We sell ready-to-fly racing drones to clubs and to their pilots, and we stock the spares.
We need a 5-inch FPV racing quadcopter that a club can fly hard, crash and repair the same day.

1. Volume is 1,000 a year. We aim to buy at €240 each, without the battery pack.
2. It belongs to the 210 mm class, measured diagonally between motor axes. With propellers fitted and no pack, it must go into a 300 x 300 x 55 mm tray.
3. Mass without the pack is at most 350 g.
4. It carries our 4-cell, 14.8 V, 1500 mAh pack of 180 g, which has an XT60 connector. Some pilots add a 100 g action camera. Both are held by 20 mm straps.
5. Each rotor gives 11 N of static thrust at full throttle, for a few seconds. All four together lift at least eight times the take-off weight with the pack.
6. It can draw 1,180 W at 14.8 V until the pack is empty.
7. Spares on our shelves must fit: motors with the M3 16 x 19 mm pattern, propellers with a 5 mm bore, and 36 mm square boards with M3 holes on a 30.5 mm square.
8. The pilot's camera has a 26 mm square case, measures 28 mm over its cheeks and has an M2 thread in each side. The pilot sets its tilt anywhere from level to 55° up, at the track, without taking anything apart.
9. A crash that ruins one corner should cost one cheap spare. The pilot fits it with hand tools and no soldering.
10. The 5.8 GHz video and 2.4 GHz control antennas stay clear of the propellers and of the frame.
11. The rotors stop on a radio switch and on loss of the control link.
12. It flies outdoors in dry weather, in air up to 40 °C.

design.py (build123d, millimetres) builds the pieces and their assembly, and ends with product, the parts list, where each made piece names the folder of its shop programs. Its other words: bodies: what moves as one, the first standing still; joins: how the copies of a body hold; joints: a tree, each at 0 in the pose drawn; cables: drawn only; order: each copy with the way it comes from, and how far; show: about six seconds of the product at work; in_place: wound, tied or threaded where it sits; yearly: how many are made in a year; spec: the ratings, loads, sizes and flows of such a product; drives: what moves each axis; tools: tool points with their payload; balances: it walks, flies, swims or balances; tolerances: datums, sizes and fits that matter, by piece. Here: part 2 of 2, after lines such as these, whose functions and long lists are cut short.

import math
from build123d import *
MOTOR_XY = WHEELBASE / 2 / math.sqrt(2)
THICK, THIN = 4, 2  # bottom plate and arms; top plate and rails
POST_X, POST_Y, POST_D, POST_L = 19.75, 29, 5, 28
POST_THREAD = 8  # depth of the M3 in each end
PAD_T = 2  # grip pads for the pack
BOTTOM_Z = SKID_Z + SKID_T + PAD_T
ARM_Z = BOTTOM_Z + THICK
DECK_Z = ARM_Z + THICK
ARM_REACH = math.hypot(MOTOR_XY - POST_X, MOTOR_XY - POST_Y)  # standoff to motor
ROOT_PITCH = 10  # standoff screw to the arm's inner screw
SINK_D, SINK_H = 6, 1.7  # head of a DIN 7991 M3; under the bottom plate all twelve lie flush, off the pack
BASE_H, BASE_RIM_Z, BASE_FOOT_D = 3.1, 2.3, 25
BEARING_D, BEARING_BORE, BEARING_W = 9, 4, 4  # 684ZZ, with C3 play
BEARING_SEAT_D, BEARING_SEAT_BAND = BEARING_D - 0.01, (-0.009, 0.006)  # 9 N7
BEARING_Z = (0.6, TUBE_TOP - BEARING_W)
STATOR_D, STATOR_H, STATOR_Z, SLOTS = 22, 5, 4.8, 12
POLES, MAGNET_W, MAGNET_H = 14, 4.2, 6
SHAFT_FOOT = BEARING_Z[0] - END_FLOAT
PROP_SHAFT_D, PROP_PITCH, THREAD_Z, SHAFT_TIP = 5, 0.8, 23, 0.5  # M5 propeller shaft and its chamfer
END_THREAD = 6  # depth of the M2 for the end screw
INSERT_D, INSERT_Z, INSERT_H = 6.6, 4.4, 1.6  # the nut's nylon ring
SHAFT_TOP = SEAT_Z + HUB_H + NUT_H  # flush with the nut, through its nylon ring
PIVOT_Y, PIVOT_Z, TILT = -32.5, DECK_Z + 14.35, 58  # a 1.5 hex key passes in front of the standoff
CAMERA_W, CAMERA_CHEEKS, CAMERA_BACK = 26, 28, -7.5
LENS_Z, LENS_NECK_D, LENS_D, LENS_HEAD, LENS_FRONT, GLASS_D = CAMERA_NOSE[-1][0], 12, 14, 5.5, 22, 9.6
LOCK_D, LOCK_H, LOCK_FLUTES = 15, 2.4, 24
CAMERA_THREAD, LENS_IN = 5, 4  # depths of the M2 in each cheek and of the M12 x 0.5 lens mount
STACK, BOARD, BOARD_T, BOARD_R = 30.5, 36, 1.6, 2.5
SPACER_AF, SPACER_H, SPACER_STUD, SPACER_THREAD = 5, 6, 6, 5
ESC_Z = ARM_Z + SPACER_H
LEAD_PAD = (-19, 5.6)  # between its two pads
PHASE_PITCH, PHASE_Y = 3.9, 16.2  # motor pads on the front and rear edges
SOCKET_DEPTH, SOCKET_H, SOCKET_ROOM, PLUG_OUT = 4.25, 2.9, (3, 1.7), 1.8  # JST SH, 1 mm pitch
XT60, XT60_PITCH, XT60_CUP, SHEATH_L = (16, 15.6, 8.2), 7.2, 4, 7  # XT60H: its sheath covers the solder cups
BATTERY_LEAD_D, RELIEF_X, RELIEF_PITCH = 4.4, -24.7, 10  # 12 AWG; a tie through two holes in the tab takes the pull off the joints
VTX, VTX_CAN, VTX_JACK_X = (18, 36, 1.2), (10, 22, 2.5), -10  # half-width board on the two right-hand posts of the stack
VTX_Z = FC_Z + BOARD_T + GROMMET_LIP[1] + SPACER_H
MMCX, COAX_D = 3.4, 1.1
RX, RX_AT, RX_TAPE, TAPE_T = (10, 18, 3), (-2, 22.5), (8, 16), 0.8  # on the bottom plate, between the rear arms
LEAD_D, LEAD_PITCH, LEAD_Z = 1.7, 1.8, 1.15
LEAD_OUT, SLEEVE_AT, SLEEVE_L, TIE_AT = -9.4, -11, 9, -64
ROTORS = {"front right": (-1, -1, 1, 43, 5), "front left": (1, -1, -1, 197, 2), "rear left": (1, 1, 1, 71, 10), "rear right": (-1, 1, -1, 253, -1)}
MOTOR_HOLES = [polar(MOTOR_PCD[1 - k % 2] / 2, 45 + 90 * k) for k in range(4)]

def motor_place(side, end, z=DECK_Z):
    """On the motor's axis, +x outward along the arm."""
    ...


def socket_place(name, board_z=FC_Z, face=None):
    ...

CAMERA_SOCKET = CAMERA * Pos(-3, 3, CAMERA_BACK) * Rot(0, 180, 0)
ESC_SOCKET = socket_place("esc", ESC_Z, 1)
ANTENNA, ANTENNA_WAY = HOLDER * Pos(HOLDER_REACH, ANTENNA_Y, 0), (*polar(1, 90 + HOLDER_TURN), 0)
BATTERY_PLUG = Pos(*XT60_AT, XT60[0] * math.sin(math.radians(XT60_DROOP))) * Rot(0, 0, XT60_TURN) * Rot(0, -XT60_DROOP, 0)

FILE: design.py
# ---------------------------------------------------------------- wiring
def run(body, points, first, last):
    """A cable's way through points, leaving the first and reaching the last in the given directions."""
    points = [Vector(p) for p in points]
    ways = [Vector(first), *((b - a).normalized() + (c - b).normalized() for a, b, c in zip(points, points[1:], points[2:])), Vector(last)]
    bodies = body if isinstance(body, list) else [body] * len(points)
    return [[b, [round(v, 2) for v in p], [round(v, 3) for v in w.normalized()]] for b, p, w in zip(bodies, points, ways)]


def motor_lead(side, end, k):
    """Lead k of three, counted outward from the standoff that it passes: behind the rear ones, outside the front ones."""
    def on_arm(along, across, high):
        return (motor_place(side, end) * Pos(along, side * across, high)).position

    across, pile, pad_z = (k - 1) * LEAD_PITCH, 1.55 * (k == 1), ESC_Z + BOARD_T + LEAD_D / 2
    points = [on_arm(LEAD_OUT, across, LEAD_Z), on_arm(SLEEVE_AT - SLEEVE_L - 1, across, LEAD_Z), on_arm(-37, across + 0.3, 2.4),
              on_arm(-54, 0.8 * across + 0.8, 1.1 + 0.7 * pile), on_arm(TIE_AT, 1.5 + 0.9 * k, 0.9 + pile), on_arm(-ARM_REACH, 3.6 + 0.9 * k, 1 + pile)]
    if end > 0:
        pad = (2.5 - k) * PHASE_PITCH
        tail, last = [(11.5 - 3 * k, 25 + 0.3 * k, pad_z - 0.3), (pad, PHASE_Y, pad_z)], (0, -1, 0)
    else:
        pad = (0.5 + k) * PHASE_PITCH
        tail, last = [(13.5 + 1.2 * k, 23 - 1.4 * k, pad_z - 0.8 + 0.3 * k), (pad, PHASE_Y, pad_z)], (-0.75, -0.66, 0)
    points += [(side * x, end * y, z) for x, y, z in tail]
    return {"d": LEAD_D, "finish": "black rubber", "through": run("frame", points, points[1] - points[0], (side * last[0], end * last[1], 0))}


def plug_pin(place, pins, k):
    """Where wire k leaves the plug in the socket at place, and which way."""
    back = (place * Pos(PLUG_OUT, k - (pins - 1) / 2, SOCKET_H / 2)).position
    return back, (place * Pos(1, 0, 0)).position - place.position


def stack_wire(k, colour):
    (a, out), (b, _) = plug_pin(ESC_SOCKET, 8, k), plug_pin(socket_place("esc"), 8, 7 - k)
    loop = [a + out * 4 - Vector(0, 0, 0.6), (a + b) / 2 + out * 6.7, b + out * 4 + Vector(0, 0, 0.6)]
    return {"d": 0.7, "finish": colour + " rubber", "through": run("frame", [a, *loop, b], out, -out)}


def camera_wire(k, colour):
    (a, out), (b, back) = plug_pin(CAMERA_SOCKET, 4, k), plug_pin(socket_place("camera"), 4, k)
    loop = [(-13, -22, DECK_Z + 8.6 + 0.8 * k), (-21 - 0.5 * k, -20.5, DECK_Z + 10.4 + 0.8 * k), (-27.5 + 0.8 * k, -13, DECK_Z + 13 + 0.3 * k)]
    return {"d": 0.7, "finish": colour + " rubber", "through": run(["camera"] + ["frame"] * 4, [a, *loop, b], out, -back)}


def video_wire(k, colour):
    a, out = plug_pin(socket_place("video"), 4, k)
    b = Vector(a.X + 3, VTX[1] / 2, VTX_Z + VTX[2] / 2)
    return {"d": 0.7, "finish": colour + " rubber", "through": run("frame", [a, (a + b) / 2 + out * 4, b], out, -out)}


def receiver_wire(k, colour):
    a, out = plug_pin(socket_place("receiver"), 4, k)
    b = Vector(a.X, RX_AT[1] + 3, ARM_Z + TAPE_T + RX[2])
    return {"d": 0.7, "finish": colour + " rubber", "through": run("frame", [a, (a.X, b.Y, a.Z - 5), b], out, (0, 0, -1))}


def antenna_lead():
    a, b = Vector(VTX_JACK_X, VTX[1] / 2 + MMCX - 1.2, VTX_Z + VTX[2]), ANTENNA.position
    bend = b - Vector(ANTENNA_WAY) * 3.8 + Vector(0.6, 0, 4)
    return {"d": COAX_D, "finish": "black rubber", "through": run("frame", [a, bend, b], (-0.3, 0, -1), ANTENNA_WAY)}


def battery_lead(way, colour):
    """12 AWG, from its pad on the right tab through the tie and the sheath to its solder cup"""
    high = ESC_Z + BOARD_T + BATTERY_LEAD_D / 2
    sheath, cup = ((BATTERY_PLUG * Pos(x, way * XT60_PITCH / 2, XT60[2] / 2)).position for x in (SHEATH_L, XT60_CUP))
    pad, tie = (LEAD_PAD[0], LEAD_PAD[1] + way * XT60_PITCH / 2, high), (RELIEF_X, LEAD_PAD[1] + way * BATTERY_LEAD_D / 2, high)
    through = run("frame", [pad, tie], (-1, -0.3 * way, 0), (-1, 0.1, 0)) + run("frame", [sheath, cup], cup - sheath, cup - sheath)
    return {"d": BATTERY_LEAD_D, "finish": colour + " rubber", "through": through}


def copies(name, numbers):
    return [f"{name}-{n}" for n in numbers]


def thread(male, d, pitch, start, end):
    return {"male": male, "d": d, "pitch": pitch, "from": list(start), "to": list(end)}


def patch_screw(kind, d, pitch, length, grams, patch="thread-lock"):
    return {"bought": f"{kind} M{d}x{length} with {patch} patch", "material": "steel", "finish": "blackened steel", "grams": grams,
            "threads": [thread(True, d, pitch, (0, 0, 0), (0, 0, -length))]}


def sunk_screw(length, grams):
    return {"bought": f"countersunk socket screw DIN 7991 M3x{length}", "material": "steel", "finish": "blackened steel", "grams": grams,
            "threads": [thread(True, 3, 0.5, (0, 0, -SINK_H), (0, 0, -length))]}


def lens_thread(male, start, end):
    return thread(male, LENS_NECK_D, 0.5, (0, 0, LENS_Z + start), (0, 0, LENS_Z + end))


def rotor_copies(n):
    """Shaft, propeller, nut, magnets and bearing numbers of rotor n."""
    hand, copy = ("Right-hand", "Left-hand")[(n - 1) % 2], (n + 1) // 2
    prop = f"{('Red', 'Green')[n > 2]} propeller {('CCW', 'CW')[(n - 1) % 2]}-1"
    return f"{hand} shaft-{copy}", prop, f"{hand} nut-{copy}", copies("Magnet", range(POLES * (n - 1) + 1, POLES * n + 1)), (2 * n - 1, 2 * n)


def put(names, way, travel):
    return {"put": names if isinstance(names, list) else [names], "from": list(way), "travel": travel}


ABOVE, BELOW, ALL = (0, 0, 1), (0, 0, -1), range(1, 5)
ARM_TIES = [*copies("Front cable tie", (1, 2)), *copies("Rear cable tie", (1, 2))]
bodies, joins, joints, drives, motor_steps = {"frame": []}, [], [], [], []
for n, (name, (side, end, hand, *_)) in enumerate(ROTORS.items(), 1):
    shaft_n, prop_n, nut_n, magnets_n, (lower, upper) = rotor_copies(n)
    bodies[f"{name} rotor"] = [shaft_n, prop_n, nut_n, nut_n.replace("nut", "nut ring"), *magnets_n, *copies("Bearing inner ring", (lower, upper)),
                               *(f"{piece}-{n}" for piece in ("Bell", "Flux ring", "Balancing putty", "Shim", "End washer", "End screw"))]
    joints.append({"name": name, "type": "hinge", "on": "frame", "moves": f"{name} rotor", "at": [side * MOTOR_XY, end * MOTOR_XY, DECK_Z + STATOR_Z], "axis": [0, 0, hand]})
    # 2300 rpm/V is 4.15 mN m/A. Rated, 20 A: 21,000 rpm and 7.7 N of thrust. Full throttle, for seconds: 25,000 rpm, 11 N, 0.12 N m and 29 A.
    drives.append({"joint": name, "by": [f"Stator core-{n}", f"Flux ring-{n}"], "rated": 0.083, "peak": 0.125, "speed": 25000 * 6, "brake": False})
    # The outer rings are pressed in with retaining compound, which keeps them fast in a hot base.
    # The shaft slips through the inner rings, and the rotor lifts off once its end screw is out.
    joins += [[shaft_n, f"Bell-{n}", "press"], [f"Flux ring-{n}", f"Bell-{n}", "glue"], *([m, f"Flux ring-{n}", "glue"] for m in magnets_n),
              [f"Balancing putty-{n}", f"Flux ring-{n}", "glue"], [f"Stator core-{n}", f"Motor base-{n}", "glue"],
              *([f"Bearing outer ring-{b}", f"Motor base-{n}", "press"] for b in (lower, upper)),
              [ARM_TIES[n - 1], f"Arm-{n}", "tie"], [f"Grommet-{n}", "Flight controller board-1", "snap"], [f"Grommet-{n}", f"Stud spacer-{n}", "press"]]
    # Once its magnets are bonded in the comb, each rotor is spun on a balancer and puttied to grade G6.3.
    motor_steps += [
        {"group": f"rotor {n}", "steps": [{"put": [f"Bell-{n}"]}, put(shaft_n, BELOW, 25), put(f"Flux ring-{n}", BELOW, 15), put(magnets_n, BELOW, 15),
                                          put(f"Balancing putty-{n}", BELOW, 10), put(f"Shim-{n}", BELOW, 15)]},
        {"group": f"motor {n}", "steps": [{"put": [f"Motor base-{n}"]}, put([f"Bearing outer ring-{lower}", f"Bearing inner ring-{lower}"], BELOW, 10),
                                          put([f"Bearing outer ring-{upper}", f"Bearing inner ring-{upper}"], ABOVE, 10),
                                          put([f"Stator core-{n}", f"Stator winding-{n}"], ABOVE, 15), put(f"@rotor {n}", ABOVE, 20),
                                          put(f"End washer-{n}", BELOW, 8), put(f"End screw-{n}", BELOW, 10)]},
        {"group": f"arm {n}", "steps": [{"put": [f"Arm-{n}"]}, put(f"@motor {n}", ABOVE, 10),
                                        put(copies("Motor screw", range(4 * n - 3, 4 * n + 1)), BELOW, 12)]}]

CAMERA_UNIT = ["Camera case-1", "Camera lens-1", "Lens glass-1", "Lens lock ring-1", "Camera socket-1"]
TOP_SOCKETS = ["Socket 10 way-1", "Socket 5 way-1", *copies("Socket 4 way", (2, 3, 4))]
UNDER_SOCKETS = [*copies("Socket 5 way", (2, 3)), "Socket 4 way-1", "Socket 8 way-1"]
bodies["camera"] = [*CAMERA_UNIT, "Camera screw-1", "Camera screw-2", "Camera washer-1", "Camera washer-2", "Plug 4 way-4"]
joints.append({"name": "camera tilt", "type": "hinge", "on": "frame", "moves": "camera", "at": [0, PIVOT_Y, PIVOT_Z], "axis": [-1, 0, 0],
               "range": [-65, 5], "holds_by": ["Camera washer-1", "Camera bracket-1"]})
joins += [*([s, "Flight controller board-1", "solder"] for s in TOP_SOCKETS + UNDER_SOCKETS),
          ["Socket 8 way-2", "ESC board-1", "solder"], ["Capacitor-1", "ESC board-1", "solder"], ["Capacitor-1", "ESC board-1", "glue"],
          *([f"Plug 8 way-{n}", f"Socket 8 way-{n}", "press"] for n in (1, 2)), *([f"Plug 4 way-{n}", f"Socket 4 way-{n + 1}", "press"] for n in (1, 2, 3)),
          ["Lens glass-1", "Camera lens-1", "glue"], ["Battery cable tie-1", "ESC board-1", "tie"],
          ["Camera socket-1", "Camera case-1", "solder"],
          ["Plug 4 way-4", "Camera socket-1", "press"], ["Camera bracket-1", "Standoff-2", "press"], ["Camera bracket-2", "Standoff-1", "press"],
          ["Antenna holder-1", "Standoff-4", "press"], ["Video antenna-1", "Antenna holder-1", "press"],
          ["Receiver tape-1", "Bottom plate-1", "glue"], ["Receiver-1", "Receiver tape-1", "glue"],
          *([f"Grip pad-{n}", "Bottom plate-1", "glue"] for n in (1, 2)), *([f"Grip pad-{n}", "Skid plate-1", "glue"] for n in (3, 4)),
          ["Battery strap-1", "Bottom plate-1", "tie"], ["Battery strap-1", "Skid plate-1", "tie"], ["Action camera strap-1", "Top plate-1", "tie"]]

STIFF_PLATE = {"material": "aluminium 7075-T6", "finish": "#2b2b2d"}
LIGHT_PLATE = {"material": "phenolic laminate", "finish": "#2b2b2d plastic"}
STATOR = "wound outrunner motor stator 2205, 12 slots, 2300 KV, 14.8 V 30 A"
CAMERA_NAME = "FPV camera 600 TVL, 26 mm case, 2.8 mm lens, 5 V 0.5 W"
PLUG_NAME = "XT60H battery connector plug with sheath, male, 60 A, 120 A in bursts"
BLACK_STEEL = {"finish": "blackened steel"}
WHITE_NYLON = {"material": "PA6", "finish": "#f0ecdf plastic"}
BLACK_NYLON = {"material": "PA6", "finish": "black plastic"}
CABLE_TIE = {"bought": "cable tie 2.5 x 100, trimmed", "grams": 0.15, "flexible": True, **BLACK_NYLON}
# The M5 of the left-hand shafts and nuts is a left-hand thread; it is listed like the right-hand one
SHAFT = {"material": "stainless steel 420", "finish": "stainless steel",
         "threads": [thread(True, PROP_SHAFT_D, PROP_PITCH, (0, 0, THREAD_Z), (0, 0, SHAFT_TOP)), thread(False, 2, 0.4, (0, 0, SHAFT_FOOT), (0, 0, SHAFT_FOOT + END_THREAD))]}
PROP_NUT = {"material": "steel", "grams": 1.6, "threads": [thread(False, PROP_SHAFT_D, PROP_PITCH, (0, 0, 0), (0, 0, INSERT_Z))]}
NUT_RING = {"grams": 0.03, **WHITE_NYLON}
NUT_NAME = "flanged nylon-insert lock nut M5"
STUD_SPACER = {"bought": "nylon hex spacer M3 x 6 + 6, male-female", "grams": 0.14, **BLACK_NYLON,
               "threads": [thread(False, 3, 0.5, (0, 0, 0), (0, 0, SPACER_THREAD)), thread(True, 3, 0.5, (0, 0, SPACER_H), (0, 0, SPACER_H + SPACER_STUD))]}

product = {
    "name": "5-inch FPV racing quadcopter, 210 mm",
    "yearly": 1000,
    "pieces": {
        "Bottom plate": {"folder": "bottom_plate", **STIFF_PLATE},
        "Arm": {"folder": "arm", **STIFF_PLATE, "threads": [thread(False, 3, 0.5, (-ARM_REACH - ROOT_PITCH, 0, 0), (-ARM_REACH - ROOT_PITCH, 0, THICK))]},
        "Top plate": {"folder": "top_plate", **LIGHT_PLATE},
        "Left rail": {"folder": "left_rail", **LIGHT_PLATE},
        "Right rail": {"folder": "right_rail", **LIGHT_PLATE},
        # Standoffs, motor bases and bells are anodised in the colours given.
        "Standoff": {"folder": "standoff", "material": "aluminium 6061-T6", "finish": "#1e1e20",
                     "threads": [thread(False, 3, 0.5, (0, 0, 0), (0, 0, POST_THREAD)), thread(False, 3, 0.5, (0, 0, POST_L), (0, 0, POST_L - POST_THREAD))]},
        "Camera bracket": {"folder": "camera_bracket", "material": "TPU", "finish": "#d8301c plastic"},
        "Antenna holder": {"folder": "antenna_holder", "material": "TPU", "finish": "black plastic"},
        "Grip pad": {"folder": "grip_pad", "material": "rubber EPDM", "finish": "black rubber"},  # self-adhesive sheet
        "Skid plate": {"folder": "skid_plate", "material": "PC", "finish": "black plastic"},
        "Battery strap": {"bought": "hook-and-loop battery strap 20 x 200", "material": "fabric", "finish": "black fabric", "grams": 4},
        "Action camera strap": {"bought": "hook-and-loop camera strap 20 x 200", "material": "fabric", "finish": "black fabric", "grams": 4},
        "Motor base": {"folder": "motor_base", "material": "aluminium 6061-T6", "finish": "#74767c",
                       "threads": [thread(False, 3, 0.5, (x, y, 0), (x, y, BASE_H)) for x, y in MOTOR_HOLES]},
        "Bell": {"folder": "bell", "material": "aluminium 7075-T6", "finish": "#74767c"},
        "Flux ring": {"folder": "flux_ring", "material": "mild steel S235", "finish": "blackened steel"},
        "Right-hand shaft": {"folder": "right_hand_shaft", **SHAFT},
        "Left-hand shaft": {"folder": "left_hand_shaft", **SHAFT},
        # The propellers' polycarbonate is translucent
        "Red propeller CCW": {"folder": "propeller_ccw", "material": "PC", "finish": "#ff5a32 plastic"},
        "Red propeller CW": {"folder": "propeller_cw", "material": "PC", "finish": "#ff5a32 plastic"},
        "Green propeller CCW": {"folder": "propeller_ccw", "material": "PC", "finish": "#c8f53c plastic"},
        "Green propeller CW": {"folder": "propeller_cw", "material": "PC", "finish": "#c8f53c plastic"},
        "ESC board": {"folder": "esc_board", "material": "FR4", "finish": "#d8b030 plastic"},
        "Flight controller board": {"folder": "fc_board", "material": "FR4", "finish": "#d8c040 plastic"},
        "Stator core": {"bought": STATOR, "material": "steel", "finish": "steel", "grams": 5.5},
        "Stator winding": {"bought": STATOR, "material": "copper", "finish": "copper", "grams": 4},
        "Magnet": {"bought": "arc magnet N52H, 6 x 4.2 x 1.5", "material": "neodymium", "finish": "nickel", "grams": 0.28},
        "Balancing putty": {"bought": "epoxy balancing putty", "material": "resin", "finish": "blue plastic", "grams": 0.01},
        "Bearing outer ring": {"bought": "BEARING 684"},
        "Bearing inner ring": {"bought": "BEARING 684"},
        "Shim": {"bought": "shim washer 4 x 5.5 x 0.3", "material": "brass", "finish": "brass", "grams": 0.03},
        "End washer": {"bought": "ISO7089 M2"},
        "End screw": patch_screw("socket cap screw", 2, 0.4, 5, 0.25),
        "Right-hand nut": {"bought": NUT_NAME, "finish": "zinc steel", **PROP_NUT},
        "Right-hand nut ring": {"bought": NUT_NAME, **NUT_RING},
        "Left-hand nut": {"bought": NUT_NAME + ", left-hand", **BLACK_STEEL, **PROP_NUT},
        "Left-hand nut ring": {"bought": NUT_NAME + ", left-hand", **NUT_RING},
        "Motor screw": patch_screw("button head socket screw", 3, 0.5, 7, 0.55),
        # The frame's screws go in with thread lock.
        "Root screw": sunk_screw(8, 0.5),
        "Top screw": sunk_screw(10, 0.6),
        "Standoff screw": sunk_screw(14, 0.8),
        "Stack screw": sunk_screw(16, 0.9),
        # The camera's screws go in dry: their nylon patch (DIN 267-28) holds by friction, spares the ABS case, and bears resetting the tilt.
        "Camera screw": patch_screw("socket cap screw", 2, 0.4, 6, 0.27, "nylon"),
        "Camera washer": {"bought": "ISO7089 M2", **BLACK_STEEL},
        "Spacer": {"bought": "nylon hex spacer M3 x 6, threaded", "grams": 0.1, **BLACK_NYLON, "threads": [thread(False, 3, 0.5, (0, 0, 0), (0, 0, SPACER_H))]},
        "Stud spacer": STUD_SPACER,
        # On the two right-hand studs only
        "Transmitter spacer": STUD_SPACER,
        "Stack nut": {"bought": "nylon nut M3", "grams": 0.05, **BLACK_NYLON, "threads": [thread(False, 3, 0.5, (0, 0, 0), (0, 0, 2.4))]},
        "Grommet": {"bought": "silicone damping grommet M3", "material": "silicone", "finish": "black rubber", "grams": 0.04},
        "Socket 10 way": {"bought": "JST SH socket SM10B-SRSS-TB", "grams": 0.2, **WHITE_NYLON},
        "Socket 8 way": {"bought": "JST SH socket SM08B-SRSS-TB", "grams": 0.16, **WHITE_NYLON},
        "Socket 5 way": {"bought": "JST SH socket SM05B-SRSS-TB", "grams": 0.11, **WHITE_NYLON},
        "Socket 4 way": {"bought": "JST SH socket SM04B-SRSS-TB", "grams": 0.1, **WHITE_NYLON},
        "Plug 8 way": {"bought": "JST SH plug SHR-08V-S-B", "grams": 0.1, **WHITE_NYLON},
        "Plug 4 way": {"bought": "JST SH plug SHR-04V-S-B", "grams": 0.05, **WHITE_NYLON},
        "Capacitor": {"bought": "low-ESR electrolytic capacitor 470 uF 25 V, 8 x 12", "material": "aluminium", "finish": "black plastic", "grams": 1.1},
        "Battery plug": {"bought": PLUG_NAME, "material": "PA6", "finish": "yellow plastic", "grams": 3.5},
        "Plug sheath": {"bought": PLUG_NAME, "grams": 0.6, **BLACK_NYLON},
        "Camera case": {"bought": CAMERA_NAME, "material": "ABS", "finish": "#1c1c1e plastic", "grams": 7.5,
                        "threads": [thread(False, 2, 0.4, (way * CAMERA_CHEEKS / 2, 0, 0), (way * (CAMERA_CHEEKS / 2 - CAMERA_THREAD), 0, 0)) for way in (1, -1)]
                        + [lens_thread(False, -LENS_IN - 1, 0)]},
        "Camera lens": {"bought": CAMERA_NAME, "material": "aluminium", "finish": "#303036 plastic", "grams": 3.5, "threads": [lens_thread(True, -LENS_IN, LOCK_H + 1)]},
        "Lens glass": {"bought": CAMERA_NAME, "material": "glass", "finish": "#24203a plastic", "grams": 0.2},
        "Lens lock ring": {"bought": CAMERA_NAME, "material": "aluminium", "finish": "black plastic", "grams": 0.4, "threads": [lens_thread(False, 0, LOCK_H)]},
        "Camera socket": {"bought": CAMERA_NAME, "grams": 0.1, **WHITE_NYLON},
        "Video transmitter": {"bought": "video transmitter 5.8 GHz 200 mW, 30.5 mm mount, MMCX, 5 V 2 W", "material": "FR4", "finish": "black plastic", "grams": 4},
        "Video antenna": {"bought": "dipole antenna 5.8 GHz on coaxial lead, MMCX", "material": "brass", "finish": "black plastic", "grams": 1.5},
        "Receiver": {"bought": "radio receiver 2.4 GHz with whip antenna, serial, 5 V 0.3 W", "material": "FR4", "finish": "black plastic", "grams": 1.5},
        "Receiver tape": {"bought": "double-sided foam tape 8 x 16", "material": "foam", "finish": "black rubber", "grams": 0.1},
        "Lead sleeve": {"bought": "heat-shrink cable sleeve 5 x 9", "material": "rubber", "finish": "black rubber", "grams": 0.05},
        "Front cable tie": CABLE_TIE,
        "Rear cable tie": CABLE_TIE,
        "Battery cable tie": CABLE_TIE,
    },
    "tolerances": {"Motor base": {"features": [{"at": [0, 0, z + BEARING_W / 2], "size": list(BEARING_SEAT_BAND), "position": 0.03, "ra": 0.8} for z in BEARING_Z]}},
    "bodies": bodies,
    "joins": joins,
    "joints": joints,
    "drives": drives,
    "balances": True,
    "tools": [{"on": "Bottom plate-1", "at": [0, 0, BOTTOM_Z - PAD_T], "payload_kg": 0.18}],  # the 4-cell 1500 mAh pack, strapped against the grip pads for flight
    # VBAT, 11.1 to 14.8 V: the pack's XT60H plug, two 12 AWG leads, the ESC's right tab. Pulling the plug isolates it.
    # Red joins the plug's square side to the tab's rear pad, and black its chamfered side to the front pad.
    # A race draws about 35 A, and 120 A for seconds; the motors' rated 80 A would empty the pack in a minute.
    # As on all such racers there is no fuse: the flight controller measures the pack and warns of low volts.
    # Motors 1 to 4, 20 A each (30 A in bursts): one MOSFET bridge of the ESC and three 20 AWG leads each; back-EMF stands for an encoder.
    # VBAT, 0.9 A at most: ESC to flight controller in the 8-way harness, on two wires, with two for ground and the four throttle signals.
    # 5 V, 2 A: the flight controller's step-down; camera (0.1 A), video transmitter (0.4 A) and receiver (0.06 A), a 4-way harness each, all with 5 V on pin 1.
    # 4.5 V, 0.2 A: through one diode from the 5 V or another from USB, which so reaches nothing else; it feeds the 3.3 V regulator.
    # 3.3 V from a regulator on each board: 0.2 A for processor, gyro, overlay and log memory, 0.03 A for the four processors of the ESC.
    # Stop: the radio's arming switch and the receiver's failsafe reach the flight controller through the receiver's harness and cut all four throttles.
    "cables": [
        *(motor_lead(side, end, k) for side, end, *_ in ROTORS.values() for k in range(3)),
        battery_lead(1, "red"), battery_lead(-1, "black"),
        *(stack_wire(k, colour) for k, colour in enumerate(("red", "red", "black", "black", "white", "yellow", "green", "blue"))),
        *(camera_wire(k, colour) for k, colour in enumerate(("red", "black", "yellow", "blue"))),
        *(video_wire(k, colour) for k, colour in enumerate(("red", "black", "yellow", "green"))),
        antenna_lead(),
        *(receiver_wire(k, colour) for k, colour in enumerate(("red", "black", "white", "green"))),
    ],
    "order": [
        {"put": ["Bottom plate-1"]},
        *motor_steps,
        *(step for n in ALL for step in (put(f"@arm {n}", ABOVE, 15), put(f"Root screw-{n}", BELOW, 15))),
        put(copies("Standoff screw", ALL), BELOW, 20), put(copies("Standoff", ALL), ABOVE, 15),
        put(copies("Stack screw", ALL), BELOW, 30), put(copies("Spacer", ALL), ABOVE, 35),
        put(copies("Grip pad", (1, 2)), BELOW, 5),
        {"group": "skid", "steps": [{"put": ["Skid plate-1"]}, put(copies("Grip pad", (3, 4)), BELOW, 5)]},
        put("@skid", BELOW, 10), {"put": ["Battery strap-1"], "in_place": "threaded"},
        put("Receiver tape-1", ABOVE, 5), put("Receiver-1", ABOVE, 10),
        # The battery leads are soldered and tied on the bench; the twelve motor leads from above, once the board is seated.
        {"group": "esc", "steps": [{"put": ["ESC board-1"]}, put(["Socket 8 way-2", "Capacitor-1"], ABOVE, 10), put("Plug 8 way-2", (-1, 0, 0), 8),
                                   {"put": ["Battery cable tie-1"], "in_place": "tied"}]},
        put("@esc", ABOVE, 35), put(["Battery plug-1", "Plug sheath-1"], (-1, 0, 0), 10), put(copies("Stud spacer", ALL), ABOVE, 15),
        {"put": copies("Lead sleeve", ALL), "in_place": "threaded"},
        {"group": "controller", "steps": [{"put": ["Flight controller board-1"]}, put(TOP_SOCKETS, ABOVE, 10), put(UNDER_SOCKETS, BELOW, 10), put(copies("Grommet", ALL), BELOW, 8)]},
        put("@controller", ABOVE, 25), put("Plug 8 way-1", (-1, 0, 0), 8), put(copies("Plug 4 way", (2, 3)), (0, 1, 0), 8),
        put(copies("Transmitter spacer", (1, 2)), ABOVE, 20),
        {"group": "camera", "steps": [{"put": CAMERA_UNIT}, put("Camera bracket-1", (1, 0, 0), 10), put("Camera bracket-2", (-1, 0, 0), 10),
                                      put("Camera washer-1", (1, 0, 0), 10), put("Camera washer-2", (-1, 0, 0), 10),
                                      put("Camera screw-1", (1, 0, 0), 15), put("Camera screw-2", (-1, 0, 0), 15), put("Plug 4 way-4", (-1, 0, 0), 8)]},
        put("@camera", ABOVE, 35), put("Plug 4 way-1", (-1, 0, 0), 8),
        put("Video transmitter-1", ABOVE, 15), put(copies("Stack nut", (1, 2)), ABOVE, 15),
        {"group": "antenna", "steps": [{"put": ["Antenna holder-1"]}, put("Video antenna-1", ANTENNA_WAY, 15)]}, put("@antenna", ABOVE, 30),
        {"group": "deck", "steps": [{"put": ["Top plate-1"]}, {"put": ["Action camera strap-1"], "in_place": "threaded"}]},
        put("@deck", ABOVE, 20), put(["Left rail-1", "Right rail-1"], ABOVE, 10), put(copies("Top screw", ALL), ABOVE, 15),
        {"put": ARM_TIES, "in_place": "tied"},
        put([rotor_copies(n)[1] for n in ALL], ABOVE, 20),
        *(put([f"{hand} nut-{n}", f"{hand} nut ring-{n}"], ABOVE, 12) for hand in ("Right-hand", "Left-hand") for n in (1, 2)),
    ],
    "show": [
        {"move": {"camera tilt": -45}, "seconds": 1},
        {"move": {"camera tilt": -15}, "seconds": 0.7},
        {"move": {name: 360 for name in ROTORS}, "seconds": 1.3},
        {"move": {name: 3240 for name in ROTORS}, "seconds": 3, "steady": True},
    ],
    "spec": {"grams": 297, "volts": 14.8, "watts": 1180,
             "loads": [{"on": f"Motor base-{n}", "newtons": 11, "way": [0, 0, 1]} for n in ALL]},  # each rotor's full thrust
}
